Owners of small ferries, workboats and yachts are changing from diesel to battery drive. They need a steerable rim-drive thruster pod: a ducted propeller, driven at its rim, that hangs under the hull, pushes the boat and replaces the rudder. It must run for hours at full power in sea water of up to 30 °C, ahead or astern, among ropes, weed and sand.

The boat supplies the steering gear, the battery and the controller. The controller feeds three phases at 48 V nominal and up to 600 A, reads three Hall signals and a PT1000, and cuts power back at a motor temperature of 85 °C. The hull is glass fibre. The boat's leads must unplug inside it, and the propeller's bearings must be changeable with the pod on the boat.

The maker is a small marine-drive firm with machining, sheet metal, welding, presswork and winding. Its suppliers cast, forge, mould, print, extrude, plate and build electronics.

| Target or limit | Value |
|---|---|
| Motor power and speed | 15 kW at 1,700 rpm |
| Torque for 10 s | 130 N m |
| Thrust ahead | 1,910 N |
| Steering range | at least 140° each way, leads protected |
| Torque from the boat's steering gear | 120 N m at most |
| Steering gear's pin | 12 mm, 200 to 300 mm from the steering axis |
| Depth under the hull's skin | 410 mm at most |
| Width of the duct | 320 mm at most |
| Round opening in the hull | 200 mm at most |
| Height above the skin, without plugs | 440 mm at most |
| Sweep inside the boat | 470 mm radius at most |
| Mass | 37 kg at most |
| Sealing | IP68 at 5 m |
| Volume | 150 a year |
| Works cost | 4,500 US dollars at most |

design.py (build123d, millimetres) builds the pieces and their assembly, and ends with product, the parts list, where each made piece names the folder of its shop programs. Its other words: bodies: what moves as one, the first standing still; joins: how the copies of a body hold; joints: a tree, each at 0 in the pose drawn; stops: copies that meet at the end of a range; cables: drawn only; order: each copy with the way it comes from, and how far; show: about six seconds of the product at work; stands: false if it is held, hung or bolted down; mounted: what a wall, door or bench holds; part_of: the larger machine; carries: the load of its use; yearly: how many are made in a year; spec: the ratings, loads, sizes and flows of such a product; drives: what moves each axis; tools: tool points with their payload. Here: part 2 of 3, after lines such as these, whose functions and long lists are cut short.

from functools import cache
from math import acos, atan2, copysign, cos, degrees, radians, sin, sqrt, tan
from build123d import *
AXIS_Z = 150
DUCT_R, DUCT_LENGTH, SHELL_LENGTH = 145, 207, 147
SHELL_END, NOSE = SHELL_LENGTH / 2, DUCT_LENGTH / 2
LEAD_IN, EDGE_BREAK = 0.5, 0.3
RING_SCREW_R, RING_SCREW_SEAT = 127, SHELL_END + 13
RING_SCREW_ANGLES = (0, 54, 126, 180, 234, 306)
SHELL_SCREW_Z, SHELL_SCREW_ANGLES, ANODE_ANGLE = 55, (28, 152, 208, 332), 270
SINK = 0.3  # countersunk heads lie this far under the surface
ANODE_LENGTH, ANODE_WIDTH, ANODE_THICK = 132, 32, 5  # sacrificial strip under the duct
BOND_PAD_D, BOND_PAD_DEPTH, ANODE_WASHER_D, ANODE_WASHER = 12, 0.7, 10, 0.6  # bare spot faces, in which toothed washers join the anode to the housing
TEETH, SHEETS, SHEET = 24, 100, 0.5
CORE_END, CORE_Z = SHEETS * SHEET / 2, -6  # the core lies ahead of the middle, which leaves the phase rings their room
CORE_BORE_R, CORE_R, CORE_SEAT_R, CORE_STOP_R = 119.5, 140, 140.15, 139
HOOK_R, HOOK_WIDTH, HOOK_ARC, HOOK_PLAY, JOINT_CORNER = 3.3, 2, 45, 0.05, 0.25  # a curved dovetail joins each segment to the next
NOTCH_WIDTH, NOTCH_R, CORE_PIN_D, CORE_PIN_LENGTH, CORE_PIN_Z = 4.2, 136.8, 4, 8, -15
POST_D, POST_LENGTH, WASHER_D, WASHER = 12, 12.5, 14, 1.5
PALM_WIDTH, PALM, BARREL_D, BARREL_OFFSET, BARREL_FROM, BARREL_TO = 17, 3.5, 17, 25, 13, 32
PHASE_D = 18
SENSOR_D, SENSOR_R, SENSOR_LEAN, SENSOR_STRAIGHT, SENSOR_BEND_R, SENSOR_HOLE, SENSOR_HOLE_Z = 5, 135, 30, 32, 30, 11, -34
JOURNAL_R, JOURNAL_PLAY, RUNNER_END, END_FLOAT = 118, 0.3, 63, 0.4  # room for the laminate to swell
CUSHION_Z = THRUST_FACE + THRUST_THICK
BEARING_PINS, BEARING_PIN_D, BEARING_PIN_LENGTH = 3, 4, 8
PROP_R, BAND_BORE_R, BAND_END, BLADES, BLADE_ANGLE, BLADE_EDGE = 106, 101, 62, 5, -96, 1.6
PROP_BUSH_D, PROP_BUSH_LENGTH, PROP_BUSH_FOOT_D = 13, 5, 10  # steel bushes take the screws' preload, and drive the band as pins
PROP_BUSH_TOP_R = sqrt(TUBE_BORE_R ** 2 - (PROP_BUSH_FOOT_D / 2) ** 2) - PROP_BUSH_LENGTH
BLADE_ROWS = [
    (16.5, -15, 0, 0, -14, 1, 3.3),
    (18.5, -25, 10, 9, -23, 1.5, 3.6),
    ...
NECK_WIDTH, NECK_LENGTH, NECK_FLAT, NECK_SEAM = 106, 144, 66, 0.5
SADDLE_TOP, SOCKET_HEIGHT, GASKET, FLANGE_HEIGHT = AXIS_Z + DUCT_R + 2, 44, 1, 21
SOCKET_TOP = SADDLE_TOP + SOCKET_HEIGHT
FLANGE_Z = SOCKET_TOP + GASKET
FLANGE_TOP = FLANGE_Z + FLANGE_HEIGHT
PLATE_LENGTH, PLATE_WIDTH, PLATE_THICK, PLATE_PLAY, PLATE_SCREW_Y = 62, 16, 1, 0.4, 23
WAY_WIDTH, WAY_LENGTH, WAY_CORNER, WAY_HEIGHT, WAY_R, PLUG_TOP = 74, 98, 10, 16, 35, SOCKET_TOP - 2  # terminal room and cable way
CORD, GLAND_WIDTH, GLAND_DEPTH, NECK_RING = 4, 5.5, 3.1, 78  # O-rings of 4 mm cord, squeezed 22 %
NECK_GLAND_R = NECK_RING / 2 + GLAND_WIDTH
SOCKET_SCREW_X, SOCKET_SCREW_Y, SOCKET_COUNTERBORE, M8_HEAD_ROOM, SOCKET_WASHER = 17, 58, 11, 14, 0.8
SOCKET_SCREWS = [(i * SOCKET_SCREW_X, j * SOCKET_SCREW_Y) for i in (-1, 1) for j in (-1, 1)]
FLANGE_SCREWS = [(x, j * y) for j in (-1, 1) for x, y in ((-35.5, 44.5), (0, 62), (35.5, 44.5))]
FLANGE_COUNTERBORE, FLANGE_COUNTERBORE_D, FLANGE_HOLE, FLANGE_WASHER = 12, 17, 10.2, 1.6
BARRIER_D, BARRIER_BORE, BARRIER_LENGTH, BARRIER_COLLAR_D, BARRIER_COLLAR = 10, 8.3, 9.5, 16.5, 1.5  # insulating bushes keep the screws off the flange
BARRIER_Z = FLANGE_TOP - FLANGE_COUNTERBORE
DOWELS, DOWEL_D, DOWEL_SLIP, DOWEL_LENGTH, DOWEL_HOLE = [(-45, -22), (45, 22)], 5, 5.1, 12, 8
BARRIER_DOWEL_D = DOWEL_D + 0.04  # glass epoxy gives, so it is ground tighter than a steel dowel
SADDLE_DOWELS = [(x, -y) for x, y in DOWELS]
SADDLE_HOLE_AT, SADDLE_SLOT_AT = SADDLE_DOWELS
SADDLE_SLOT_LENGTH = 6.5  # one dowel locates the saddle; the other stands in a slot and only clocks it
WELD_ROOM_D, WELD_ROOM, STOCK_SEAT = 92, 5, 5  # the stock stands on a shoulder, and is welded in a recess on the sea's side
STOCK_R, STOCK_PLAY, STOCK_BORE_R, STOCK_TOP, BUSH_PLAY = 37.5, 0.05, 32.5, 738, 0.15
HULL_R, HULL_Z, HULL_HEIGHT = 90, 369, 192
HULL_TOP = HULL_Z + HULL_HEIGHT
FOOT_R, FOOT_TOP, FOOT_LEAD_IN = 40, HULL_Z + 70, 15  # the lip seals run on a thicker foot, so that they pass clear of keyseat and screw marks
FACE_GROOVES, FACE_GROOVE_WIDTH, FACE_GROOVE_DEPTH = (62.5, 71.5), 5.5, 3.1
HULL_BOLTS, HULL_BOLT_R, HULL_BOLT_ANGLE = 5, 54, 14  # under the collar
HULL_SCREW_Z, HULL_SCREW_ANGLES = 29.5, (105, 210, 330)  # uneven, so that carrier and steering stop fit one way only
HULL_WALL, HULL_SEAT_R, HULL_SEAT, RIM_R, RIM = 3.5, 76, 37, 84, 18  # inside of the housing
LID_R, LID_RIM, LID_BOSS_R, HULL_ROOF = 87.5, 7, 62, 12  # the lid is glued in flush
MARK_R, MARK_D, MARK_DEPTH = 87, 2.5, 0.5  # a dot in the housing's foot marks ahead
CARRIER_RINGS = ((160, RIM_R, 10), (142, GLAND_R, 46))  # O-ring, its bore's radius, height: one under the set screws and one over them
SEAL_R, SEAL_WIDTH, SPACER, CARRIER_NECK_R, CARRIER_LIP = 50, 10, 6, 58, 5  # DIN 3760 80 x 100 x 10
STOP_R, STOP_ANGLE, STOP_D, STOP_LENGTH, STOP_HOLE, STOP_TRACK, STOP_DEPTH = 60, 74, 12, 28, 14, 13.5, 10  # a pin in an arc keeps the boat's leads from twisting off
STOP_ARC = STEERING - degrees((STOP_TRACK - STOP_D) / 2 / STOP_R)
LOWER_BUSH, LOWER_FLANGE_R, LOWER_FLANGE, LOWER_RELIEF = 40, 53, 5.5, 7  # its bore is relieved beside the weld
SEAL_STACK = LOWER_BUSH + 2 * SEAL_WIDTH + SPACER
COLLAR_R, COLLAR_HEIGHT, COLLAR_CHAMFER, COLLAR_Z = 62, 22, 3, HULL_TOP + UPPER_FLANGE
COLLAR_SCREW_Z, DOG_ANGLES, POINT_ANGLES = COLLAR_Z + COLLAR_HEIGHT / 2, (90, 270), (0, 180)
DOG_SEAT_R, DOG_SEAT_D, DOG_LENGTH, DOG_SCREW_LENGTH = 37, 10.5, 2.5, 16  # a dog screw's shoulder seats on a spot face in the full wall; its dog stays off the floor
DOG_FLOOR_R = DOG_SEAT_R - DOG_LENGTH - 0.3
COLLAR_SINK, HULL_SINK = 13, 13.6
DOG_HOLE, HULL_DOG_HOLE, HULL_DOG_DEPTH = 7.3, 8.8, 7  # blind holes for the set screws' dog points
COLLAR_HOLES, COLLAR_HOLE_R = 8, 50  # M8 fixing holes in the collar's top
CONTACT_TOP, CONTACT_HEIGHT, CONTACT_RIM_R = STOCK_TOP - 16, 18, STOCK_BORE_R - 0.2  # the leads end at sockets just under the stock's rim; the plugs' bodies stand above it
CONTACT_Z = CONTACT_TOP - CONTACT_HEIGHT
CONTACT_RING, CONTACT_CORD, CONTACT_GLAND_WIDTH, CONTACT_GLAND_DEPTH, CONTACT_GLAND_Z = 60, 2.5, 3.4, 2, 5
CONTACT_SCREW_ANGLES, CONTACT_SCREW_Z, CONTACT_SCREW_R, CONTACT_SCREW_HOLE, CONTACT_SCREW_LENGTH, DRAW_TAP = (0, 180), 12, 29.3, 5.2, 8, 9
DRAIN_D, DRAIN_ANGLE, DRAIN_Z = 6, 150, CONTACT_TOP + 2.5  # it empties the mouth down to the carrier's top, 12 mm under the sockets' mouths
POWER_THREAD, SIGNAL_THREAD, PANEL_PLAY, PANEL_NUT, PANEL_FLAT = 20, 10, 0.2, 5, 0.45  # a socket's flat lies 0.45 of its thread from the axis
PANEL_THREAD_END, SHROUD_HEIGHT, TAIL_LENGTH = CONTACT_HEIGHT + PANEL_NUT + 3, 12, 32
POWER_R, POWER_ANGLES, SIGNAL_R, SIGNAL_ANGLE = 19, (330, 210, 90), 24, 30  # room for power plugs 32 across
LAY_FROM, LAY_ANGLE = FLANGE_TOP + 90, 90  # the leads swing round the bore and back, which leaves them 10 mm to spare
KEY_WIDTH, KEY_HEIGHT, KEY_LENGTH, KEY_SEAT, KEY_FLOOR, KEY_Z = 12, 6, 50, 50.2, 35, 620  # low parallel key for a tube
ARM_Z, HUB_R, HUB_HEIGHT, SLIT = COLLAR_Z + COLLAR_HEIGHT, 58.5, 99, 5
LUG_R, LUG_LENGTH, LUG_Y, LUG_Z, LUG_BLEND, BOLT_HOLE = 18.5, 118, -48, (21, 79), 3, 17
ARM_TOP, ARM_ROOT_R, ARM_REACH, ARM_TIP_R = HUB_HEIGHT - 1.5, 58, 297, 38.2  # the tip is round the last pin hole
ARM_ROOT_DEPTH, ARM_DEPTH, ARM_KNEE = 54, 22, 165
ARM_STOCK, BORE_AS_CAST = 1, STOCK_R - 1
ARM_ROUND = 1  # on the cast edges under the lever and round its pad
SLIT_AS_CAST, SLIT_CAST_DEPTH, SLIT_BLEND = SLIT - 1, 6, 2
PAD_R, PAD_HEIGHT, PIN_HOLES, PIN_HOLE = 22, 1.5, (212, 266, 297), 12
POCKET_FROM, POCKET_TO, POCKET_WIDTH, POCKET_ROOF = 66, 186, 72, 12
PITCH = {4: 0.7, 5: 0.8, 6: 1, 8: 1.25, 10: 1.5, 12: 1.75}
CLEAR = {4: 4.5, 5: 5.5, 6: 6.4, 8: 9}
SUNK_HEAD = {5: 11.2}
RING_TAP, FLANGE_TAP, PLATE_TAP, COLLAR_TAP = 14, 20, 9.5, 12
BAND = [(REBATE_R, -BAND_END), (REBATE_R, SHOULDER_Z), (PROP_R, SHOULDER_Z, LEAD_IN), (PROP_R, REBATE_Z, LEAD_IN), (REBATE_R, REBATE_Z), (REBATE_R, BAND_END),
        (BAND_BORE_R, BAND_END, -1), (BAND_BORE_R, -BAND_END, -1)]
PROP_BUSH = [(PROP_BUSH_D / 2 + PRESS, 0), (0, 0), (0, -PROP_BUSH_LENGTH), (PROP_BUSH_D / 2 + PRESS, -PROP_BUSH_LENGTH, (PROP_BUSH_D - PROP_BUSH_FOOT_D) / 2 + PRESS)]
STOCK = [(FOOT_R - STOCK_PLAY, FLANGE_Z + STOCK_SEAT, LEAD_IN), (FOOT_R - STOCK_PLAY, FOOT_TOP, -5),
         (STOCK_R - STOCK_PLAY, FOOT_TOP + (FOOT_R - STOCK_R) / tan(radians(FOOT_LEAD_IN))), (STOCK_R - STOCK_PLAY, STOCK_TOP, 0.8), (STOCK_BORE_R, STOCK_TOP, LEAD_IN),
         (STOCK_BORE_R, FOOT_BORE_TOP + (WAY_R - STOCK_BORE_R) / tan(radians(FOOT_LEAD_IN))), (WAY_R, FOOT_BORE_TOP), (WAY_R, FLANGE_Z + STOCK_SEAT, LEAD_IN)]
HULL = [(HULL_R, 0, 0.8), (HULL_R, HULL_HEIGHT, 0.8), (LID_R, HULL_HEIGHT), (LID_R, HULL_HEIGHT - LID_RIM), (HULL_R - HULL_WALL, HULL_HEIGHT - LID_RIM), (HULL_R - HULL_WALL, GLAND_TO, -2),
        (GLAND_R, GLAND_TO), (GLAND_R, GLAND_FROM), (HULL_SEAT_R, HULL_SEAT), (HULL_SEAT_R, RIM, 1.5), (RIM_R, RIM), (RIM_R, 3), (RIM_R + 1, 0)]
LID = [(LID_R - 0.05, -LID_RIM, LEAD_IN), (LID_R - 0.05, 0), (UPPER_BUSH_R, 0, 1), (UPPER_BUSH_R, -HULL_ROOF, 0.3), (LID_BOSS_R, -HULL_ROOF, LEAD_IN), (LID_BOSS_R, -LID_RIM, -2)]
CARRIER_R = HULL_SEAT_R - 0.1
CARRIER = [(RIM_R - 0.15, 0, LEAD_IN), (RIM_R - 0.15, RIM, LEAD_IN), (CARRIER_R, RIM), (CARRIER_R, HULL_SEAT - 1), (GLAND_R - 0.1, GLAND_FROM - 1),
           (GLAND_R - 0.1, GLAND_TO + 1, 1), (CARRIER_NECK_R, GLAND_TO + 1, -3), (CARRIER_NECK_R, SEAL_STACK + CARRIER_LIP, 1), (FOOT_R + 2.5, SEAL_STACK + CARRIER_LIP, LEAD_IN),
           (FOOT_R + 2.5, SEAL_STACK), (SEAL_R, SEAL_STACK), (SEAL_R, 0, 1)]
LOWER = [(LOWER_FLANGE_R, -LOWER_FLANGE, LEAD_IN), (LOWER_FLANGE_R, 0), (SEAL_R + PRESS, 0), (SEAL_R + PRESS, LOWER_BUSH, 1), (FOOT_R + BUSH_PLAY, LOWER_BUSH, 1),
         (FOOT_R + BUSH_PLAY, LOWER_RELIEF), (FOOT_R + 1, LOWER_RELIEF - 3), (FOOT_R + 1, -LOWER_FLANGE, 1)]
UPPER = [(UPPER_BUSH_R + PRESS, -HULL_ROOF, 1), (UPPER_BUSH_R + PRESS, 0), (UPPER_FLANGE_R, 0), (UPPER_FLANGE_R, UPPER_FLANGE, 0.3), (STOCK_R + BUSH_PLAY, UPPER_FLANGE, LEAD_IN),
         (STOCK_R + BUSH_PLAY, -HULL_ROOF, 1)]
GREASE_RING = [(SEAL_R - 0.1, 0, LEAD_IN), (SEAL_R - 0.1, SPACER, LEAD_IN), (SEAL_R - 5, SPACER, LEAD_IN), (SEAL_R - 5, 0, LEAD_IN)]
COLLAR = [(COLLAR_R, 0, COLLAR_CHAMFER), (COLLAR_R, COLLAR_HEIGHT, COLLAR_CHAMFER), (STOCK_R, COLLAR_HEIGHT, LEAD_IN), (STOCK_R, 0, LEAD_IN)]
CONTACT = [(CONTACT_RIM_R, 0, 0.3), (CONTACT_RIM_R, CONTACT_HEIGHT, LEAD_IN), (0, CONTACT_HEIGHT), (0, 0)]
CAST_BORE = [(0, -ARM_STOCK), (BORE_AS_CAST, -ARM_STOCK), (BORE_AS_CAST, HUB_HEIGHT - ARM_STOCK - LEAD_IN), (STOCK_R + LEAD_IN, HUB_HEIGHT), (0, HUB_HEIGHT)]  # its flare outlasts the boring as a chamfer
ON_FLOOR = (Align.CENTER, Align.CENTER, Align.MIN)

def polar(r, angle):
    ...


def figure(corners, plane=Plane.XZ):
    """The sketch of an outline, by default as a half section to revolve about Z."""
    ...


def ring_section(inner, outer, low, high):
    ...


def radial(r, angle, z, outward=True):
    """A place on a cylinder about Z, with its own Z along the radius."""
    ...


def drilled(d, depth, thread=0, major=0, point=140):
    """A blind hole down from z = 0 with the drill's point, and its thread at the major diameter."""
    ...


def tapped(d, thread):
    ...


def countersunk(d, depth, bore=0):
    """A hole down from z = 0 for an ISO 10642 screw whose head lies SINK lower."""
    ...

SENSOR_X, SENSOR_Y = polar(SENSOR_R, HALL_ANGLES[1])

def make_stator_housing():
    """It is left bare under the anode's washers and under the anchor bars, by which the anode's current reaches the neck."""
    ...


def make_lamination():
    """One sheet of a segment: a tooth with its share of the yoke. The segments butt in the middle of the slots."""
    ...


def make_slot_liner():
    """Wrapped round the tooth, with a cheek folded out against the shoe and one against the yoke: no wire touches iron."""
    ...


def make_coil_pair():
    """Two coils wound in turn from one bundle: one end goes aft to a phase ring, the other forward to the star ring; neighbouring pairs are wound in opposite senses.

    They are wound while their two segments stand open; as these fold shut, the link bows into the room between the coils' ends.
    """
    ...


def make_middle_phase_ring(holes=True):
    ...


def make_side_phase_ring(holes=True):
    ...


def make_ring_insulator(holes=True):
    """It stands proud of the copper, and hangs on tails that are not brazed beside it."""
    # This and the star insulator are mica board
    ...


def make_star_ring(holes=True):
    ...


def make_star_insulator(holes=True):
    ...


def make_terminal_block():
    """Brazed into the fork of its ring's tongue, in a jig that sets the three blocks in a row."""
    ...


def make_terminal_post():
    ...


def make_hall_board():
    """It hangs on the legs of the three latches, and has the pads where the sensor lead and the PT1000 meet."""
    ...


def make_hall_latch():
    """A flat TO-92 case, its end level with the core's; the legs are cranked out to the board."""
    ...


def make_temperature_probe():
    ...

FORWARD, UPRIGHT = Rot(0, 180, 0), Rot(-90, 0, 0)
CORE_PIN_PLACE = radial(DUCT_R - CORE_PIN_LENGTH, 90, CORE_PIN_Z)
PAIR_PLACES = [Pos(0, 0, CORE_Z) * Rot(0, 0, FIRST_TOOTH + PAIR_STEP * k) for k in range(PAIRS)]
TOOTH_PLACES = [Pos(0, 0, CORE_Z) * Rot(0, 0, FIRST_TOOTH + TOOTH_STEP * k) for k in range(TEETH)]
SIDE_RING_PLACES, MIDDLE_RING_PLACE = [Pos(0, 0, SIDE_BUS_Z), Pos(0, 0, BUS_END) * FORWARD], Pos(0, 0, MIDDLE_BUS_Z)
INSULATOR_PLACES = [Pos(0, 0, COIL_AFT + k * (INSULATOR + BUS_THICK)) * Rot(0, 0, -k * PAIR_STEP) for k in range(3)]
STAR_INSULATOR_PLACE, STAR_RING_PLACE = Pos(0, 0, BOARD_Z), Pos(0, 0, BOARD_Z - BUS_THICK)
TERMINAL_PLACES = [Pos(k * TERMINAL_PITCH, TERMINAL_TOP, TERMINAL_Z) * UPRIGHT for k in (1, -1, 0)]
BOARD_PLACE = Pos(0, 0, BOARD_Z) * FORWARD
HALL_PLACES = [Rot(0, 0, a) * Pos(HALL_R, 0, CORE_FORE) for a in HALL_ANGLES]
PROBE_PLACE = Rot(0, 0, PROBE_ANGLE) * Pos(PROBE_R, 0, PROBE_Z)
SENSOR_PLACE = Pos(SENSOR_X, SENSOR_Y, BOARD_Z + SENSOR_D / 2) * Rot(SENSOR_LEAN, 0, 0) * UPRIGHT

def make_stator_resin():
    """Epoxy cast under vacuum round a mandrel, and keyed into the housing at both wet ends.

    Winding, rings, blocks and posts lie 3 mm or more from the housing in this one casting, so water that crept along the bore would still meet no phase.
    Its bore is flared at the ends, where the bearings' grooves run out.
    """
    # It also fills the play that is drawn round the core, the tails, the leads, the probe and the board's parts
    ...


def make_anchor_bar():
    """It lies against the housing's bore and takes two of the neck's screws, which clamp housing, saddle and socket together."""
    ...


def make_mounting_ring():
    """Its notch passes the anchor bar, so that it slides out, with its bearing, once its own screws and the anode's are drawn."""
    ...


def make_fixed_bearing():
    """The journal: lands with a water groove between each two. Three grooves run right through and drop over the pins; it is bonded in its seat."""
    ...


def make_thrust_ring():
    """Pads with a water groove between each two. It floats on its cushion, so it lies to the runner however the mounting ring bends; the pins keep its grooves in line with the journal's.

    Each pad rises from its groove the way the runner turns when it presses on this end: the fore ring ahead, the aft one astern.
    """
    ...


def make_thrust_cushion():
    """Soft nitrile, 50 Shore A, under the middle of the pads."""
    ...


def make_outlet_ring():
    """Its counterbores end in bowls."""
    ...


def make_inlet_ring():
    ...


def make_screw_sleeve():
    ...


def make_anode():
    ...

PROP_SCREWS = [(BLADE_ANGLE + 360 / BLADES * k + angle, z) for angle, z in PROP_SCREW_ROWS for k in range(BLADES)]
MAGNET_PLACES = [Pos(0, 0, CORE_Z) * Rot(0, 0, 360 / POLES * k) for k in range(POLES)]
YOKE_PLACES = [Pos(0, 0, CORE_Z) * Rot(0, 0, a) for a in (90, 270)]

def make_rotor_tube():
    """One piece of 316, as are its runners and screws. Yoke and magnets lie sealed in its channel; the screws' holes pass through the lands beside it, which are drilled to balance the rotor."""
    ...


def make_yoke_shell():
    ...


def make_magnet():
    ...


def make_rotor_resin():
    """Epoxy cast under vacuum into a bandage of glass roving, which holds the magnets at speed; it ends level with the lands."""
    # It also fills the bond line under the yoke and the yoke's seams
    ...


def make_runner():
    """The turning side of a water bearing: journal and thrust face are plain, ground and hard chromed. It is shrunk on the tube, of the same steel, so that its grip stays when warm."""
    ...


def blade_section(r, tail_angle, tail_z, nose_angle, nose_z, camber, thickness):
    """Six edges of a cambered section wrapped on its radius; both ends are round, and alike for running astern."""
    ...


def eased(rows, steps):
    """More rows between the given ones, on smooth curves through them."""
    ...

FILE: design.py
def blades():
    sections = [blade_section(*row) for row in eased(BLADE_ROWS, 2)]
    skin = Shell.make_loft([Wire(edges) for edges in sections])
    ends = [Face.make_surface_from_curves(edges[k], edges[-1 - k].reversed()) for edges in (sections[0], sections[-1]) for k in range(3)]
    blade = Solid(Shell([*skin.faces(), *ends])).fix()
    return [Rot(0, 0, BLADE_ANGLE + 360 / BLADES * k) * blade for k in range(BLADES)]


def make_propeller():
    """Sintered in one piece, then turned to its seat: it makes no cell with the steel of the rotor, and needs no anode."""
    # The powder is carbon-filled PA12
    five_blades = blades()
    with BuildPart() as part:
        revolve(figure(BAND), Axis.Z)
        add(five_blades)
        with Locations(*[radial(BAND_BORE_R, a, z, outward=False) for a, z in PROP_SCREWS]):
            Hole(PROP_BUSH_D / 2, PROP_BUSH_LENGTH + 1)
    return part.part


def make_propeller_bush():
    """The screw draws it against the rotor tube, so that the band is not squeezed; at peak torque it bears on the band with 5 MPa."""
    with BuildPart() as part:
        revolve(figure(PROP_BUSH), Axis.Z)
        add(countersunk(5, PROP_BUSH_LENGTH), mode=Mode.SUBTRACT)
    return part.part


# ---------------------------------------------------------------- neck
def neck_face():
    x, y = NECK_WIDTH / 2, NECK_FLAT / 2
    with BuildSketch(mode=Mode.PRIVATE) as sketch:
        with BuildLine():
            for s in (1, -1):
                Line((s * x, -s * y), (s * x, s * y))
                ThreePointArc((s * x, s * y), (0, s * NECK_LENGTH / 2), (-s * x, s * y))
        make_face()
    return sketch.sketch


def way_face(play=0):
    with BuildSketch(mode=Mode.PRIVATE) as sketch:
        RectangleRounded(WAY_WIDTH - 2 * play, WAY_LENGTH - 2 * play, WAY_CORNER)
    return sketch.sketch


SADDLE_DEPTH = SADDLE_TOP - AXIS_Z - sqrt(DUCT_R ** 2 - (NECK_WIDTH / 2) ** 2)


def dowel_slot():
    """It points at the saddle's reamed hole, so the dowels' distance may scatter."""
    along = Vector(SADDLE_SLOT_AT) - Vector(SADDLE_HOLE_AT)
    with BuildSketch(mode=Mode.PRIVATE) as sketch:
        with Locations(SADDLE_SLOT_AT):
            SlotOverall(SADDLE_SLOT_LENGTH, DOWEL_SLIP, rotation=degrees(atan2(along.Y, along.X)))
    return sketch.sketch


def make_saddle():
    """Its edges are broken by tumbling, before it is anodised."""
    with BuildPart() as part:
        extrude(neck_face(), SADDLE_DEPTH + 1, dir=(0, 0, -1))
        with Locations((0, 0, AXIS_Z - SADDLE_TOP)):
            Cylinder(DUCT_R, DUCT_LENGTH, rotation=(90, 0, 0), mode=Mode.SUBTRACT)
        extrude(way_face(), SADDLE_DEPTH, dir=(0, 0, -1), mode=Mode.SUBTRACT)
        with Locations(*SOCKET_SCREWS):
            Hole(CLEAR[8] / 2)
        with Locations(SADDLE_HOLE_AT):
            Hole(DOWEL_D / 2)
        extrude(dowel_slot(), SADDLE_DEPTH, dir=(0, 0, -1), mode=Mode.SUBTRACT)
    return part.part


PLATE_PLACES = [Location(Plane((s * (NECK_WIDTH / 2 - PLATE_THICK), 0, SOCKET_HEIGHT / 2), x_dir=(0, 1, 0), z_dir=(s, 0, 0))) for s in (1, -1)]
PLATE_SCREWS = [(s * PLATE_SCREW_Y, 0) for s in (-1, 1)]


def make_socket():
    """The floors of its counterbores and its dowels' holes are left bare: the screws join it to the housing and its anode, and the pressed dowel joins the saddle to it."""
    with BuildPart() as part:
        extrude(neck_face(), SOCKET_HEIGHT, dir=(0, 0, 1))
        chamfer(part.faces().sort_by(Axis.Z)[0].edges(), NECK_SEAM)
        extrude(way_face(), WAY_HEIGHT, dir=(0, 0, 1), mode=Mode.SUBTRACT)
        revolve(ring_section(NECK_RING / 2, NECK_GLAND_R, SOCKET_HEIGHT + GASKET - GLAND_DEPTH, SOCKET_HEIGHT), Axis.Z, mode=Mode.SUBTRACT)
        with Locations((0, 0, SOCKET_HEIGHT)):
            Hole(WAY_R)
            with Locations(*SOCKET_SCREWS):
                CounterBoreHole(CLEAR[8] / 2, M8_HEAD_ROOM / 2, SOCKET_COUNTERBORE)
            with Locations(*FLANGE_SCREWS):
                add(tapped(8, FLANGE_TAP), mode=Mode.SUBTRACT)
        with Locations(*[Pos(x, y, z) * Rot(turn, 0, 0) for dowels, z, turn in ((DOWELS, SOCKET_HEIGHT, 0), (SADDLE_DOWELS, 0, 180)) for x, y in dowels]):
            add(drilled(DOWEL_D, DOWEL_HOLE), mode=Mode.SUBTRACT)
        with BuildSketch(*[Plane(place) for place in PLATE_PLACES]):
            SlotOverall(PLATE_LENGTH + PLATE_PLAY, PLATE_WIDTH + PLATE_PLAY)
        extrude(amount=PLATE_THICK, mode=Mode.SUBTRACT)
        with Locations(*PLATE_PLACES), Locations(*PLATE_SCREWS):
            add(tapped(4, PLATE_TAP), mode=Mode.SUBTRACT)
    return part.part


def make_name_plate():
    with BuildPart() as part:
        with BuildSketch():
            SlotOverall(PLATE_LENGTH, PLATE_WIDTH)
            with Locations(*PLATE_SCREWS):
                Circle(CLEAR[4] / 2, mode=Mode.SUBTRACT)
        extrude(amount=PLATE_THICK)
    return part.part


DUCT = Pos(0, 0, AXIS_Z) * Rot(90, 0, 0)
LUG_PLACES = [DUCT * place * Pos(0, 0, POST_LENGTH) for place in TERMINAL_PLACES]


def sensor_way():
    """The sensor lead's centre line: it leans out of the housing, and bends upright in the socket's resin."""
    lean, run = Plane(DUCT * SENSOR_PLACE), SENSOR_BEND_R * tan(radians(SENSOR_LEAN / 2))
    start = lean.origin + lean.z_dir * SENSOR_STRAIGHT
    end = start + (lean.z_dir + Vector(0, 0, 1)) * run
    with BuildLine(mode=Mode.PRIVATE) as way:
        Line(lean.origin, start)
        TangentArc(start, end, tangent=lean.z_dir)
        Line(end, (end.X, end.Y, FLANGE_TOP))
    return way.wire()


def make_socket_resin():
    """Epoxy over lugs and crimps, up to 2 mm below the socket's top, poured while the stator's is still green, so that the two cure as one."""
    # It wets the leads, the terminals and the walls, which is their strain relief
    with BuildPart() as part:
        extrude(Pos(0, 0, SADDLE_TOP + WAY_HEIGHT) * way_face(0.05), SADDLE_DEPTH + WAY_HEIGHT, dir=(0, 0, -1))
        with Locations((0, 0, SADDLE_TOP)):
            Cylinder(WAY_R - 0.05, PLUG_TOP - SADDLE_TOP, align=ON_FLOOR)
        with Locations(DUCT):
            Cylinder(DUCT_R, DUCT_LENGTH, mode=Mode.SUBTRACT)
        with Locations((SENSOR_X, -SENSOR_HOLE_Z, AXIS_Z + CORE_SEAT_R)):
            Cylinder(SENSOR_HOLE / 2 - 0.1, 8, align=ON_FLOOR)
        with Locations(*LUG_PLACES):
            add(make_cable_lug(), mode=Mode.SUBTRACT)
            Cylinder(POST_D / 2, POST_LENGTH, align=(Align.CENTER, Align.CENTER, Align.MAX), mode=Mode.SUBTRACT)
            Cylinder(WASHER_D / 2, PALM + WASHER + 6, align=ON_FLOOR, mode=Mode.SUBTRACT)
            with Locations((0, BARREL_OFFSET, BARREL_TO)):
                Cylinder(PHASE_D / 2 + 0.3, SOCKET_HEIGHT, align=ON_FLOOR, mode=Mode.SUBTRACT)
        with BuildSketch(Plane(DUCT * SENSOR_PLACE)):
            Circle(SENSOR_D / 2 + 0.3)
        sweep(path=sensor_way(), mode=Mode.SUBTRACT)
    return part.part


def make_gasket():
    """A hard shim, which bears the screws' preload; the O-ring in its bore seals. With glass-epoxy bushes and dowels, it insulates the stainless flange from the aluminium pod."""
    with BuildPart() as part:
        with BuildSketch():
            add(neck_face())
            Circle(NECK_GLAND_R, mode=Mode.SUBTRACT)
            with Locations(*FLANGE_SCREWS):
                Circle(BARRIER_D / 2 + 0.3, mode=Mode.SUBTRACT)
            with Locations(*DOWELS):
                Circle(CLEAR[5] / 2, mode=Mode.SUBTRACT)
        extrude(amount=GASKET)
    return part.part

def make_flange():
    floor = FLANGE_HEIGHT - WELD_ROOM
    with BuildPart() as part:
        extrude(neck_face(), FLANGE_HEIGHT, dir=(0, 0, 1))
        revolve(figure([(0, 0), (WAY_R, 0), (WAY_R, STOCK_SEAT), (FOOT_R, STOCK_SEAT), (FOOT_R, floor, LEAD_IN), (WELD_ROOM_D / 2, floor), (WELD_ROOM_D / 2, FLANGE_HEIGHT),
                        (0, FLANGE_HEIGHT)]), Axis.Z, mode=Mode.SUBTRACT)
        with Locations(*[(x, y, FLANGE_HEIGHT) for x, y in FLANGE_SCREWS]):
            CounterBoreHole(FLANGE_HOLE / 2, FLANGE_COUNTERBORE_D / 2, FLANGE_COUNTERBORE)
        with Locations(*[Pos(x, y, 0) * Rot(180, 0, 0) for x, y in DOWELS]):
            add(drilled(DOWEL_SLIP, DOWEL_HOLE), mode=Mode.SUBTRACT)
        with Locations((*polar(STOP_R, STOP_ANGLE), FLANGE_HEIGHT)):
            add(drilled(STOP_D, STOP_HOLE + 1), mode=Mode.SUBTRACT)
    return part.part


# ---------------------------------------------------------------- stock, hull housing and arm
KEY_PLACE = radial(KEY_FLOOR, 90, KEY_Z)
POWER_PLACES, SIGNAL_PLACE = [Rot(0, 0, a) * Pos(POWER_R, 0) for a in POWER_ANGLES], Rot(0, 0, SIGNAL_ANGLE) * Pos(SIGNAL_R, 0)
CONTACTS = [*[(POWER_THREAD, place) for place in POWER_PLACES], (SIGNAL_THREAD, SIGNAL_PLACE)]


def make_stock():
    with BuildPart() as part:
        revolve(figure(STOCK), Axis.Z)
        with Locations(*[radial(STOCK_R, a, COLLAR_SCREW_Z) for a in DOG_ANGLES]):
            CounterBoreHole(DOG_HOLE / 2, DOG_SEAT_D / 2, STOCK_R - DOG_SEAT_R, STOCK_R - DOG_FLOOR_R)
        with BuildSketch(Plane(KEY_PLACE)):
            SlotOverall(KEY_SEAT, KEY_WIDTH)
        extrude(amount=KEY_HEIGHT, mode=Mode.SUBTRACT)
        with Locations(*[radial(STOCK_R, a, CONTACT_Z + CONTACT_SCREW_Z) for a in CONTACT_SCREW_ANGLES]):
            Hole(5 / 2, 8)
        with Locations(radial(STOCK_R, DRAIN_ANGLE, DRAIN_Z)):
            Hole(DRAIN_D / 2, 8)
    return part.part


CONTACT_GLAND = (CONTACT_GLAND_Z - CONTACT_GLAND_WIDTH / 2, CONTACT_GLAND_Z + CONTACT_GLAND_WIDTH / 2)


def panel_hole(thread):
    """Its flat keeps the socket from turning under the nut."""
    with BuildSketch(mode=Mode.PRIVATE) as sketch:
        Circle((thread + PANEL_PLAY) / 2)
        with Locations((PANEL_FLAT * thread + PANEL_PLAY / 2, 0)):
            Rectangle(thread, thread, align=(Align.MIN, Align.CENTER), mode=Mode.SUBTRACT)
    return sketch.sketch


def make_contact_carrier():
    """It takes its sockets in the open, and is drawn up through the stock by a rod in its middle thread; it shuts the stock against drips from above and the sea from below."""
    with BuildPart() as part:
        revolve(figure(CONTACT), Axis.Z)
        revolve(ring_section(STOCK_BORE_R - CONTACT_GLAND_DEPTH, CONTACT_RIM_R, *CONTACT_GLAND), Axis.Z, mode=Mode.SUBTRACT)
        for thread, place in CONTACTS:
            extrude(place * panel_hole(thread), CONTACT_HEIGHT, mode=Mode.SUBTRACT)
        chamfer([edge for wire in part.faces().sort_by(Axis.Z)[0].inner_wires() for edge in wire.edges()], LEAD_IN)
        with Locations((0, 0, CONTACT_HEIGHT)):
            add(tapped(6, DRAW_TAP), mode=Mode.SUBTRACT)
        with Locations(*[radial(CONTACT_SCREW_R, a, CONTACT_SCREW_Z) for a in CONTACT_SCREW_ANGLES]):
            Cylinder(CONTACT_SCREW_HOLE / 2, CONTACT_SCREW_LENGTH, align=ON_FLOOR, mode=Mode.SUBTRACT)
    return part.part


MARK_PLACE = Pos(0, MARK_R) * Rot(180, 0, 0)


def make_hull_housing():
    """Turned from rolled glass-epoxy tube, its cut fibres sealed with epoxy and its O-rings' bores polished.

    It is abraded and laminated into a trunk in the hull over its length, foot flush with the skin and the dot ahead; the set screws' holes are left free.
    """
    with BuildPart() as part:
        revolve(figure(HULL), Axis.Z)
        with Locations(*[radial(HULL_R, a, HULL_SCREW_Z) for a in HULL_SCREW_ANGLES]):
            CounterSinkHole(12 / 2, HULL_SINK / 2, HULL_R - HULL_SEAT_R + 2, 90)
        with Locations(MARK_PLACE):
            add(drilled(MARK_D, MARK_DEPTH, point=118), mode=Mode.SUBTRACT)
    return part.part


def make_housing_lid():
    with BuildPart() as part:
        revolve(figure(LID), Axis.Z)
        for r in FACE_GROOVES:
            revolve(ring_section(r - FACE_GROOVE_WIDTH / 2, r + FACE_GROOVE_WIDTH / 2, -FACE_GROOVE_DEPTH, 0), Axis.Z, mode=Mode.SUBTRACT)
        chamfer([edge for edge in part.edges().filter_by(GeomType.CIRCLE).group_by(Axis.Z)[-1] if HULL_BOLT_R < edge.radius < LID_R - 1], EDGE_BREAK)
        with PolarLocations(HULL_BOLT_R, HULL_BOLTS, HULL_BOLT_ANGLE):
            CounterSinkHole(8 / 2, 8 / 2 + EDGE_BREAK, HULL_ROOF, 90)
    return part.part


def stop_track():
    with BuildSketch(mode=Mode.PRIVATE) as sketch:
        with BuildLine(mode=Mode.PRIVATE) as middle:
            CenterArc((0, 0), STOP_R, STOP_ANGLE - STOP_ARC, 2 * STOP_ARC)
        SlotArc(middle.edge(), STOP_TRACK)
    return sketch.sketch


def make_seal_carrier():
    with BuildPart() as part:
        revolve(figure(CARRIER), Axis.Z)
        for _, r, z in CARRIER_RINGS:
            revolve(ring_section(r - GLAND_DEPTH, r, z - GLAND_WIDTH / 2, z + GLAND_WIDTH / 2), Axis.Z, mode=Mode.SUBTRACT)
        extrude(stop_track(), STOP_DEPTH, dir=(0, 0, 1), mode=Mode.SUBTRACT)
        with Locations(*[radial(CARRIER_R, a, HULL_SCREW_Z) for a in HULL_SCREW_ANGLES]):
            add(drilled(HULL_DOG_HOLE, HULL_DOG_DEPTH, point=118), mode=Mode.SUBTRACT)
    return part.part


def make_lower_bush():
    with BuildPart() as part:
        revolve(figure(LOWER), Axis.Z)
    return part.part


def make_upper_bush():
    with BuildPart() as part:
        revolve(figure(UPPER), Axis.Z)
    return part.part


def make_grease_ring():
    with BuildPart() as part:
        revolve(figure(GREASE_RING), Axis.Z)
    return part.part


def make_locking_collar():
    with BuildPart() as part:
        revolve(figure(COLLAR), Axis.Z)
        with Locations(*[radial(COLLAR_R, a, COLLAR_HEIGHT / 2) for a in DOG_ANGLES + POINT_ANGLES]):
            CounterSinkHole(10 / 2, COLLAR_SINK / 2, 28, 90)
        with Locations((0, 0, COLLAR_HEIGHT)), PolarLocations(COLLAR_HOLE_R, COLLAR_HOLES, 180 / COLLAR_HOLES):
            add(tapped(8, COLLAR_TAP), mode=Mode.SUBTRACT)
    return part.part


def pocket_face():
    with BuildSketch(Plane.XY.offset(ARM_TOP - POCKET_ROOF), mode=Mode.PRIVATE) as sketch:
        with Locations((0, (POCKET_FROM + POCKET_TO) / 2)):
            RectangleRounded(POCKET_WIDTH, POCKET_TO - POCKET_FROM, 16)
    return sketch.sketch


def hub_blend(section, radius, half_width, y_range, z_range):
    """The fillet between the hub and a limb of that side view, as far as it lies in that box."""
    with BuildPart() as blend:
        extrude(section, LUG_LENGTH, both=True)
        Cylinder(HUB_R, 3 * HUB_HEIGHT)
        fillet([edge for edge in blend.edges(Select.NEW) if z_range[0] < edge.center().Z < z_range[1]], radius)
        extrude(figure([(y, z) for y, zs in zip(y_range, (z_range, z_range[::-1])) for z in zs], Plane.YZ), half_width, both=True, mode=Mode.INTERSECT)
    return blend.part


def lug_blend(z, way, radius):
    """On the upper (way 1) or lower side of the lug at that height."""
    with BuildSketch(Plane.YZ, mode=Mode.PRIVATE) as section:
        with Locations((0, z)):
            SlotCenterToCenter(-2 * LUG_Y, 2 * LUG_R)
    return hub_blend(section.sketch, radius, LUG_LENGTH / 2 - 2, (LUG_Y - LUG_R - 1, 0), sorted((z + way * 2, z + way * (LUG_R + radius + 0.4))))


def lever_blend():
    root = ARM_TOP - ARM_ROOT_DEPTH
    section = figure([(-ARM_KNEE, root - ARM_ROOT_DEPTH + ARM_DEPTH), (ARM_KNEE, ARM_TOP - ARM_DEPTH), (ARM_KNEE, ARM_TOP), (-ARM_KNEE, ARM_TOP)], Plane.YZ)
    return hub_blend(section, LUG_BLEND, HUB_R - 6, (0, POCKET_FROM - 1), (root - 6, ARM_TOP - ARM_DEPTH))


def arm_casting():
    """The arm as cast, with machining stock on the hub's foot, in its bore and on the lugs' ends, and a groove with round edges where it will be slit."""
    lean = (ARM_ROOT_R - ARM_TIP_R) / ARM_REACH
    side = sqrt(1 - lean ** 2)
    with BuildPart() as lever:
        with BuildSketch(Plane.XY.offset(ARM_TOP)):
            with BuildLine():
                tip = (ARM_TIP_R * side, ARM_REACH + ARM_TIP_R * lean)
                Polyline((-tip[0], tip[1]), (-ARM_ROOT_R, 0), (ARM_ROOT_R, 0), tip)
                ThreePointArc(tip, (0, ARM_REACH + ARM_TIP_R), (-tip[0], tip[1]))
            make_face()
        extrude(amount=ARM_ROOT_DEPTH, dir=(0, 0, -1))
        far = ARM_REACH + 2 * ARM_TIP_R
        extrude(figure([(0, ARM_TOP - ARM_ROOT_DEPTH), (ARM_KNEE, ARM_TOP - ARM_DEPTH, -60), (far, ARM_TOP - ARM_DEPTH), (far, 0), (0, 0)], Plane.YZ),
                LUG_LENGTH, both=True, mode=Mode.SUBTRACT)
        underside = [edge for face in lever.faces() if face.normal_at().Z < -0.5 for edge in face.edges()]
        fillet([edge for edge in underside if underside.count(edge) == 1 and edge.center().Y > 1], ARM_ROUND)
        fillet([edge for edge in lever.faces().sort_by(Axis.Z)[-1].edges() if edge.center().Y > 1], 2)
    with BuildPart() as pocket:
        extrude(pocket_face(), ARM_ROOT_DEPTH, dir=(0, 0, -1))
        fillet(pocket.faces().sort_by(Axis.Z)[-1].edges(), 5)
    with BuildPart() as lug:
        with BuildSketch(Plane.YZ):
            with Locations((LUG_Y, 0)):
                Circle(LUG_R)
                Rectangle(-LUG_Y, 2 * LUG_R, align=(Align.MIN, Align.CENTER))
        extrude(amount=LUG_LENGTH / 2 + ARM_STOCK, both=True)
        fillet([edge for end in lug.faces().filter_by(Axis.X) for edge in end.edges() if edge.center().Y < -1], 3)
    with BuildPart() as part:
        revolve(figure([(HUB_R, -ARM_STOCK), (HUB_R, HUB_HEIGHT, -1.2), (BORE_AS_CAST, HUB_HEIGHT), (BORE_AS_CAST, -ARM_STOCK)]), Axis.Z)
        with Locations(*[(0, 0, z) for z in LUG_Z]):
            add(lug.part)
        add([lug_blend(LUG_Z[0], -1, 2), lug_blend(LUG_Z[0], 1, LUG_BLEND), lug_blend(LUG_Z[1], -1, LUG_BLEND), lever.part, lever_blend()])
        add(pocket.part, mode=Mode.SUBTRACT)
        fillet(part.edges(Select.NEW), ARM_ROUND)
        with BuildSketch(Plane.XY.offset(ARM_TOP)):
            with Locations((0, (PIN_HOLES[0] + ARM_REACH) / 2)):
                SlotCenterToCenter(ARM_REACH - PIN_HOLES[0], 2 * PAD_R, rotation=90)
        extrude(amount=PAD_HEIGHT)
        fillet(part.edges(Select.LAST).group_by(Axis.Z)[-1], ARM_ROUND)
        revolve(figure(CAST_BORE), Axis.Z, mode=Mode.SUBTRACT)
        with BuildSketch():
            with Locations((0, SLIT_CAST_DEPTH - HUB_R - LUG_R)):
                SlotOverall(2 * LUG_R, SLIT_AS_CAST, rotation=90)
        extrude(amount=2 * HUB_HEIGHT, both=True, mode=Mode.SUBTRACT)
        fillet([edge for edge in part.edges(Select.NEW) if max(corner.Y for corner in edge.vertices()) < SLIT_CAST_DEPTH / 2 - HUB_R], SLIT_BLEND)
    return part.part


KEYWAY_TOP, KEYWAY_WIDTH = KEY_FLOOR + KEY_HEIGHT + 0.3, KEY_WIDTH + 0.1


def make_rudder_arm():
    with BuildPart() as part:
        add(arm_casting())
        Box(LUG_LENGTH, 3 * ARM_REACH, 2 * HUB_HEIGHT, align=ON_FLOOR, mode=Mode.INTERSECT)
        revolve(figure([(0, 0), (STOCK_R + 1, 0), (STOCK_R, 1), (STOCK_R, HUB_HEIGHT + 1), (0, HUB_HEIGHT + 1)]), Axis.Z, mode=Mode.SUBTRACT)
        chamfer([edge for edge in part.faces().sort_by(Axis.Z)[0].outer_wire().edges() if edge.geom_type == GeomType.CIRCLE and abs(edge.radius - HUB_R) < 0.01], EDGE_BREAK)
        with BuildSketch():  # breaks the step where the lugs' ends stand off the hub
            with Locations(*[(s * LUG_LENGTH / 2, 0) for s in (-1, 1)]):
                RegularPolygon(EDGE_BREAK, 4)
        extrude(amount=HUB_HEIGHT, mode=Mode.SUBTRACT)
        with BuildSketch(Plane.YZ):
            with Locations(*[(LUG_Y, z) for z in LUG_Z]):
                Circle(BOLT_HOLE / 2)
        extrude(amount=LUG_LENGTH, both=True, mode=Mode.SUBTRACT)
        with BuildSketch():
            Rectangle(SLIT, LUG_LENGTH, align=(Align.CENTER, Align.MAX))
            Rectangle(KEYWAY_WIDTH, KEYWAY_TOP, align=(Align.CENTER, Align.MIN))
        extrude(amount=HUB_HEIGHT + 1, mode=Mode.SUBTRACT)
        with Locations(*[(0, y) for y in PIN_HOLES]):
            Hole(PIN_HOLE / 2)
        chamfer(part.edges(Select.NEW), LEAD_IN)
    return part.part


# ---------------------------------------------------------------- standard parts
def with_socket(section, across_flats, top, depth):
    with BuildPart() as part:
        revolve(figure(section), Axis.Z)
        with BuildSketch(Plane.XY.offset(top)):
            RegularPolygon(across_flats / 2, 6, major_radius=False)
        extrude(amount=-depth, mode=Mode.SUBTRACT)
    return part.part


def cap_screw(d, length):
    head, key = {5: (8.5, 4), 6: (10, 5), 8: (13, 6)}[d]
    return with_socket([(0, -length), (d / 2, -length, 0.6), (d / 2, 0), (head / 2, 0), (head / 2, d, d / 10), (0, d)], key, d, 0.55 * d)


def sunk_screw(d, length):
    head = SUNK_HEAD[d]
    return with_socket([(0, -length), (d / 2, -length, d / 10), (d / 2, (d - head) / 2), (head / 2, 0), (0, 0)], 0.6 * d, 0, 0.44 * d)


def button_screw(length):
    return with_socket([(0, -length), (2, -length, 0.5), (2, 0), (3.8, 0), (3.8, 0.4), (3, 1.9, -2), (1.6, 2.2), (0, 2.2)], 2.5, 2.2, 1.3)


def set_screw(d, length, tip_d, tip_length, cone=False):
    tip = [(tip_d / 2, -length)] if cone else [(tip_d / 2, -length, 0.4), (tip_d / 2, tip_length - length)]
    return with_socket([(0, -length), *tip, (d / 2, tip_length - length), (d / 2, 0, 0.6), (0, 0)], d / 2, 0, d / 2)


def hexagon(height, section):
    """An M16 hexagon, 24 across flats, its corners trimmed, with a turned section added."""
    with BuildPart() as part:
        with BuildSketch():
            RegularPolygon(12, 6, major_radius=False)
        extrude(amount=height)
        revolve(figure([(0, 0), (11.5, 0), (14.5, 1.7), (14.5, height - 1.7), (11.5, height), (0, height)]), Axis.Z, mode=Mode.INTERSECT)
        revolve(figure(section), Axis.Z)
    return part.part


def make_clamp_bolt():
    return hexagon(10, [(0, -140), (8, -140, 1.5), (8, 0), (0, 0)])


def make_lock_nut():
    with BuildPart() as part:
        add(hexagon(10.5, [(0, 10.5), (11.5, 10.5), (11.5, 16, -2), (0, 16)]))
        Hole(8)
    return part.part


def dowel(d, length):
    with BuildPart() as part:
        revolve(figure([(0, 0), (d / 2, 0, d / 10), (d / 2, length, d / 10), (0, length)]), Axis.Z)
    return part.part


def o_ring(bore, cord=CORD):
    with BuildPart() as part:
        Torus((bore + cord) / 2, cord / 2)
    return part.part


def washer(bore, d, thick):
    with BuildPart() as part:
        revolve(ring_section(bore / 2, d / 2, 0, thick), Axis.Z)
    return part.part


def make_cable_lug():
    """A tubular lug bent square, with its conductor crimped in."""
    back, knee = BARREL_OFFSET + PALM / 2, BARREL_FROM - 5
    with BuildPart() as part:
        extrude(figure([(-PALM_WIDTH / 2, 0), (back, 0, -PALM - 2), (back, knee), (back - PALM, knee), (back - PALM, PALM, -2), (-PALM_WIDTH / 2, PALM)], Plane.YZ), PALM_WIDTH / 2, both=True)
        Hole(CLEAR[6] / 2)
        with Locations((0, BARREL_OFFSET, BARREL_FROM)):
            Cylinder(BARREL_D / 2, BARREL_TO - BARREL_FROM, align=ON_FLOOR)
        with BuildSketch(Plane(origin=(0, BARREL_OFFSET, knee))):
            Rectangle(PALM_WIDTH, PALM)
        with BuildSketch(Plane(origin=(0, BARREL_OFFSET, BARREL_FROM))):
            Circle(BARREL_D / 2)
        loft()
    return part.part


def make_key():
    with BuildPart() as part:
        with BuildSketch():
            SlotOverall(KEY_LENGTH, KEY_WIDTH)
        extrude(amount=KEY_HEIGHT)
    return part.part


def make_lip_seal():
    """Its open side and lip face down, toward the water."""
    lip = FOOT_R - 0.4
    with BuildPart() as part:
        revolve(figure([(SEAL_R, 0), (SEAL_R, SEAL_WIDTH, 0.8), (lip + 1.5, SEAL_WIDTH), (lip + 1.5, 6), (lip, 2.5), (lip + 1, 1), (lip + 3.5, 1), (lip + 3.5, SEAL_WIDTH - 2),
                        (SEAL_R - 2, SEAL_WIDTH - 2), (SEAL_R - 2, 0)]), Axis.Z)
    return part.part


def make_insulating_bush():
    with BuildPart() as part:
        revolve(ring_section(BARRIER_BORE / 2, BARRIER_COLLAR_D / 2, 0, BARRIER_COLLAR), Axis.Z)
        revolve(ring_section(BARRIER_BORE / 2, BARRIER_D / 2, -BARRIER_LENGTH, 0), Axis.Z)
    return part.part


def receptacle(thread, shroud, contact, barrel, depth):
    """A bulkhead socket for fitting from behind: sealing flange and crimp barrel below z = 0; above it a thread with a flat, and the keyed mouth that the plug's nose enters."""
    top = CONTACT_HEIGHT + SHROUD_HEIGHT
    mouth, floor = shroud / 2 - 1.2, top - depth
    with BuildPart() as part:
        revolve(figure([(0, -TAIL_LENGTH), (barrel / 2, -TAIL_LENGTH), (barrel / 2, -4), (thread / 2 + 3, -4, 0.5), (thread / 2 + 3, 0), (thread / 2, 0), (thread / 2, PANEL_THREAD_END, 0.5),
                        (shroud / 2, PANEL_THREAD_END), (shroud / 2, top, 0.5), (mouth, top), (mouth, floor), (contact / 2, floor), (contact / 2, top - 3, 1), (0, top - 3)]), Axis.Z)
        with Locations((PANEL_FLAT * thread, 0, 0)):
            Box(thread, thread, top, align=(Align.MIN, Align.CENTER, Align.MIN), mode=Mode.SUBTRACT)
        with Locations((mouth, 0, floor)):
            Box(1, 1.5, depth - 1, align=ON_FLOOR)
    return part.part


def ring_nut(thread):
    """Turned by its face slots."""
    with BuildPart() as part:
        revolve(ring_section(thread / 2, thread / 2 + 3, 0, PANEL_NUT), Axis.Z)
        with Locations((0, 0, PANEL_NUT)), PolarLocations(thread / 2 + 2.5, 4):
            Box(3, 3, 4, mode=Mode.SUBTRACT)
    return part.part


ENDS = [DUCT, DUCT * FORWARD]
HULL_PLACE, SOCKET_PLACE = Pos(0, 0, HULL_Z), Pos(0, 0, SADDLE_TOP)

if __name__ == "__main__":
    lamination, liner, coil_pair, side_ring, magnet = make_lamination(), make_slot_liner(), make_coil_pair(), make_side_phase_ring(), make_magnet()
    mounting_ring, fixed_bearing, runner, name_plate = make_mounting_ring(), make_fixed_bearing(), make_runner(), make_name_plate()
    ring_screw, socket_screw, flange_screw, plate_screw = cap_screw(5, 25), cap_screw(8, 50), cap_screw(8, 30), button_screw(8)
    shell_screw, anode_screw, propeller_screw, terminal_screw = sunk_screw(5, 20), sunk_screw(5, 16), sunk_screw(5, 12), cap_screw(6, 25)
    hull_screw, dog_screw, point_screw = set_screw(12, 16, 8.5, 6), set_screw(10, DOG_SCREW_LENGTH, 7, DOG_LENGTH), set_screw(10, 20, 2.5, 3.75, cone=True)
    bearing_pin, neck_dowel, lip_seal, bolt, nut = dowel(BEARING_PIN_D, BEARING_PIN_LENGTH), dowel(DOWEL_D, DOWEL_LENGTH), make_lip_seal(), make_clamp_bolt(), make_lock_nut()
    power_socket, signal_socket, power_nut = receptacle(POWER_THREAD, 17.5, 10.3, PHASE_D, 26), receptacle(SIGNAL_THREAD, 8, 4, 8, 8), ring_nut(POWER_THREAD)
    sleeve, yoke_shell, anchor_bar, insulator, latch = make_screw_sleeve(), make_yoke_shell(), make_anchor_bar(), make_ring_insulator(), make_hall_latch()
    block, post, lug, terminal_washer = make_terminal_block(), make_terminal_post(), make_cable_lug(), washer(CLEAR[6], WASHER_D, WASHER)
    thrust_ring, cushion, propeller_bush, insulating_bush = make_thrust_ring(), make_thrust_cushion(), make_propeller_bush(), make_insulating_bush()
    flange_washer, socket_washer, anode_washer = washer(8.4, 15, FLANGE_WASHER), washer(8.4, 13, SOCKET_WASHER), washer(5.3, ANODE_WASHER_D, ANODE_WASHER)
    contact_screw, insulating_dowel = set_screw(5, CONTACT_SCREW_LENGTH, 3.5, 0.75, cone=True), dowel(BARRIER_DOWEL_D, DOWEL_LENGTH)

    assembly = Compound(children=[
        HULL_PLACE * make_hull_housing(),  # Hull housing-1
        Pos(0, 0, HULL_TOP) * make_housing_lid(),  # Housing lid-1
        HULL_PLACE * make_seal_carrier(),  # Seal carrier-1
        HULL_PLACE * make_lower_bush(),  # Lower bush-1
        *[Pos(0, 0, HULL_Z + z) * lip_seal for z in (LOWER_BUSH, SEAL_STACK - SEAL_WIDTH)],  # Lip seal
        Pos(0, 0, HULL_Z + LOWER_BUSH + SEAL_WIDTH) * make_grease_ring(),  # Grease ring-1
        Pos(0, 0, HULL_Z + CARRIER_RINGS[0][2]) * o_ring(CARRIER_RINGS[0][0]),  # Rim O-ring-1
        Pos(0, 0, HULL_Z + CARRIER_RINGS[1][2]) * o_ring(CARRIER_RINGS[1][0]),  # Carrier O-ring-1
        *[HULL_PLACE * radial(CARRIER_R + 10, a, HULL_SCREW_Z) * hull_screw for a in HULL_SCREW_ANGLES],  # Carrier screw
        Pos(0, 0, HULL_TOP) * make_upper_bush(),  # Upper bush-1
        Pos(0, 0, 0) * make_stock(),  # Stock-1
        Pos(0, 0, COLLAR_Z) * make_locking_collar(),  # Locking collar-1
        *[radial(DOG_SEAT_R - DOG_LENGTH + DOG_SCREW_LENGTH, a, COLLAR_SCREW_Z) * dog_screw for a in DOG_ANGLES],  # Collar dog screw
        *[radial(STOCK_R - STOCK_PLAY + 20, a, COLLAR_SCREW_Z) * point_screw for a in POINT_ANGLES],  # Collar point screw
        KEY_PLACE * make_key(),  # Key-1
        Pos(0, 0, ARM_Z) * make_rudder_arm(),  # Rudder arm-1
        *[Pos(-LUG_LENGTH / 2, LUG_Y, ARM_Z + z) * Rot(0, -90, 0) * bolt for z in LUG_Z],  # Clamp bolt
        *[Pos(LUG_LENGTH / 2, LUG_Y, ARM_Z + z) * Rot(0, 90, 0) * nut for z in LUG_Z],  # Lock nut
        Pos(0, 0, CONTACT_Z) * make_contact_carrier(),  # Contact carrier-1
        Pos(0, 0, CONTACT_Z + CONTACT_GLAND_Z) * o_ring(CONTACT_RING, CONTACT_CORD),  # Contact O-ring-1
        *[radial(CONTACT_SCREW_R + CONTACT_SCREW_LENGTH, a, CONTACT_Z + CONTACT_SCREW_Z) * contact_screw for a in CONTACT_SCREW_ANGLES],  # Contact screw
        *[Pos(0, 0, CONTACT_Z) * place * power_socket for place in POWER_PLACES],  # Phase socket
        *[Pos(0, 0, CONTACT_TOP) * place * power_nut for place in POWER_PLACES],  # Phase socket nut
        Pos(0, 0, CONTACT_Z) * SIGNAL_PLACE * signal_socket,  # Sensor socket-1
        Pos(0, 0, CONTACT_TOP) * SIGNAL_PLACE * ring_nut(SIGNAL_THREAD),  # Sensor socket nut-1
        Pos(0, 0, FLANGE_Z) * make_flange(),  # Flange-1
        Pos(*polar(STOP_R, STOP_ANGLE), FLANGE_TOP - STOP_HOLE) * dowel(STOP_D, STOP_LENGTH),  # Stop pin-1
        *[Pos(x, y, BARRIER_Z) * insulating_bush for x, y in FLANGE_SCREWS],  # Insulating bush
        *[Pos(x, y, BARRIER_Z + BARRIER_COLLAR) * flange_washer for x, y in FLANGE_SCREWS],  # Flange washer

        *[Pos(x, y, BARRIER_Z + BARRIER_COLLAR + FLANGE_WASHER) * flange_screw for x, y in FLANGE_SCREWS],  # Flange screw
        Pos(0, 0, SOCKET_TOP) * make_gasket(),  # Gasket-1
        Pos(0, 0, FLANGE_Z - GLAND_DEPTH / 2) * o_ring(NECK_RING),  # Neck O-ring-1
        SOCKET_PLACE * make_socket(),  # Socket-1
        *[Pos(x, y, SADDLE_TOP - DOWEL_LENGTH / 2) * neck_dowel for x, y in SADDLE_DOWELS],  # Neck dowel
        *[Pos(x, y, SOCKET_TOP - DOWEL_LENGTH / 2) * insulating_dowel for x, y in DOWELS],  # Insulating dowel
        *[Pos(x, y, SOCKET_TOP - SOCKET_COUNTERBORE) * socket_washer for x, y in SOCKET_SCREWS],  # Socket washer
        *[Pos(x, y, SOCKET_TOP - SOCKET_COUNTERBORE + SOCKET_WASHER) * socket_screw for x, y in SOCKET_SCREWS],  # Socket screw
        *[SOCKET_PLACE * place * name_plate for place in PLATE_PLACES],  # Name plate
        *[SOCKET_PLACE * place * Pos(x, y, PLATE_THICK) * plate_screw for place in PLATE_PLACES for x, y in PLATE_SCREWS],  # Plate screw
        SOCKET_PLACE * make_saddle(),  # Saddle-1
        Pos(0, 0, 0) * make_socket_resin(),  # Socket resin-1
        DUCT * make_stator_housing(),  # Stator housing-1
        *[end * Pos(0, 0, SOCKET_SCREW_Y) * anchor_bar for end in ENDS],  # Anchor bar
        DUCT * CORE_PIN_PLACE * dowel(CORE_PIN_D, CORE_PIN_LENGTH),  # Core pin-1
        *[DUCT * place * Pos(0, 0, SHEET * k - CORE_END) * lamination for place in TOOTH_PLACES for k in range(SHEETS)],  # Lamination
        *[DUCT * place * liner for place in TOOTH_PLACES],  # Slot liner
        *[DUCT * place * coil_pair for place in PAIR_PLACES],  # Coil pair
        *[DUCT * place * side_ring for place in SIDE_RING_PLACES],  # Side phase ring
        DUCT * MIDDLE_RING_PLACE * make_middle_phase_ring(),  # Middle phase ring-1
        *[DUCT * place * insulator for place in INSULATOR_PLACES],  # Ring insulator
        DUCT * STAR_RING_PLACE * make_star_ring(),  # Star ring-1
        DUCT * STAR_INSULATOR_PLACE * make_star_insulator(),  # Star insulator-1
        *[DUCT * place * block for place in TERMINAL_PLACES],  # Terminal block
        *[DUCT * place * post for place in TERMINAL_PLACES],  # Terminal post
        *[place * lug for place in LUG_PLACES],  # Cable lug
        *[place * Pos(0, 0, PALM) * terminal_washer for place in LUG_PLACES],  # Terminal washer
        *[place * Pos(0, 0, PALM + WASHER) * terminal_screw for place in LUG_PLACES],  # Terminal screw
        *[DUCT * place * latch for place in HALL_PLACES],  # Hall latch
        DUCT * BOARD_PLACE * make_hall_board(),  # Hall board-1
        DUCT * PROBE_PLACE * make_temperature_probe(),  # Temperature probe-1
        DUCT * make_stator_resin(),  # Stator resin-1
        *[end * mounting_ring for end in ENDS],  # Mounting ring
        *[end * fixed_bearing for end in ENDS],  # Fixed bearing
        *[end * thrust_ring for end in ENDS],  # Thrust ring
        *[end * Pos(0, 0, CUSHION_Z) * cushion for end in ENDS],  # Thrust cushion
        *[end * Pos(*polar(JOURNAL_R, 360 / BEARING_PINS * k), SHELL_END - BEARING_PIN_LENGTH) * bearing_pin for end in ENDS for k in range(BEARING_PINS)],  # Bearing pin
        *[end * radial(DUCT_R - SINK, a, SHELL_SCREW_Z) * shell_screw for end in ENDS for a in SHELL_SCREW_ANGLES],  # Housing screw
        ENDS[0] * make_outlet_ring(),  # Outlet ring-1
        ENDS[1] * make_inlet_ring(),  # Inlet ring-1
        *[end * Pos(*polar(RING_SCREW_R, a), SHELL_END) * sleeve for end in ENDS for a in RING_SCREW_ANGLES],  # Screw sleeve
        *[end * Pos(*polar(RING_SCREW_R, a), RING_SCREW_SEAT) * ring_screw for end in ENDS for a in RING_SCREW_ANGLES],  # Ring screw
        DUCT * make_anode(),  # Anode-1
        *[end * radial(DUCT_R - BOND_PAD_DEPTH, ANODE_ANGLE, SHELL_SCREW_Z) * anode_washer for end in ENDS],  # Anode washer
        *[end * radial(DUCT_R + ANODE_THICK - SINK, ANODE_ANGLE, SHELL_SCREW_Z) * anode_screw for end in ENDS],  # Anode screw
        DUCT * make_rotor_tube(),  # Rotor tube-1
        *[DUCT * place * yoke_shell for place in YOKE_PLACES],  # Yoke shell
        *[DUCT * place * magnet for place in MAGNET_PLACES],  # Magnet
        DUCT * make_rotor_resin(),  # Rotor resin-1
        *[end * runner for end in ENDS],  # Runner
        DUCT * make_propeller(),  # Propeller-1
        *[DUCT * radial(PROP_BUSH_TOP_R, a, z, outward=False) * propeller_bush for a, z in PROP_SCREWS],  # Propeller bush
        *[DUCT * radial(PROP_BUSH_TOP_R + SINK, a, z, outward=False) * propeller_screw for a, z in PROP_SCREWS],  # Propeller screw
    ])


def copies(name, count, first=1):
    return [f"{name}-{k}" for k in range(first, first + count)]


def made(name, material, finish):
    return {name: {"folder": name.lower().replace(" ", "_"), "material": material, "finish": finish}}


def a4(standard, d=0, start=0, end=0):
    """An A4 stainless fastener; one that the shop doesn't list names its thread."""
    threads = {"threads": [{"male": True, "d": d, "pitch": PITCH[d], "from": [0, 0, start], "to": [0, 0, end]}]} if d else {}
    return {"bought": standard, "material": "stainless steel 316", "finish": "stainless steel", **threads}


def put(names, way=None, travel=0):
    return {"put": [names] if isinstance(names, str) else names, **({"from": list(way), "travel": travel} if way else {})}


def in_place(names, how):
    return {"put": [names] if isinstance(names, str) else names, "in_place": how}


def outward(place):
    return [round(v, 6) for v in Plane(place).z_dir]


def swung_in(name, joint):
    """Hooked on from the side, and folded shut about the joint's back edge."""
    return {**put(name, outward(joint * UPRIGHT), 20), "turn": {"at": list(joint.position), "axis": list(FORE), "angle": 2 * HOOK_ARC}}


def in_world(point):
    return list((DUCT * Pos(*point)).position)


def rising(*points):
    return [["pod", list(point), list(UP)] for point in points]


def laid(r, angle):
    """A lead's way up the stock to its socket: all four swing round the bore together, and back."""
    height, points = CONTACT_Z - TAIL_LENGTH - LAY_FROM, []
    for k in range(9):
        phase = radians(45 * k)
        turn, rate = angle + LAY_ANGLE * (1 - cos(phase)) / 2, radians(LAY_ANGLE) * sin(phase) * radians(180) / height
        points.append(["pod", [*polar(r, turn), LAY_FROM + height * k / 8], [*polar(r * rate, turn + 90), 1]])
    return points


def phase_cable(lug, angle):
    """From its lug, up through the resin and the stock; the middle one swings ahead in the stock's foot, between the others."""
    start = (lug * Pos(0, BARREL_OFFSET, BARREL_TO)).position
    return {"d": PHASE_D, "finish": "black rubber", "through": rising(start, (start.X, start.Y, SOCKET_TOP)) + laid(POWER_R, angle)}


def sensor_cable():
    """From the Hall board's ear, leaning through the housing and the resin, and up the stock."""
    way = sensor_way()
    potted = [["pod", list(edge @ t), list(edge % t)] for edge in way.order_edges() for t in (0, 0.5)]
    return {"d": SENSOR_D, "finish": "grey rubber", "through": potted + rising(way @ 1) + laid(SIGNAL_R, SIGNAL_ANGLE)}
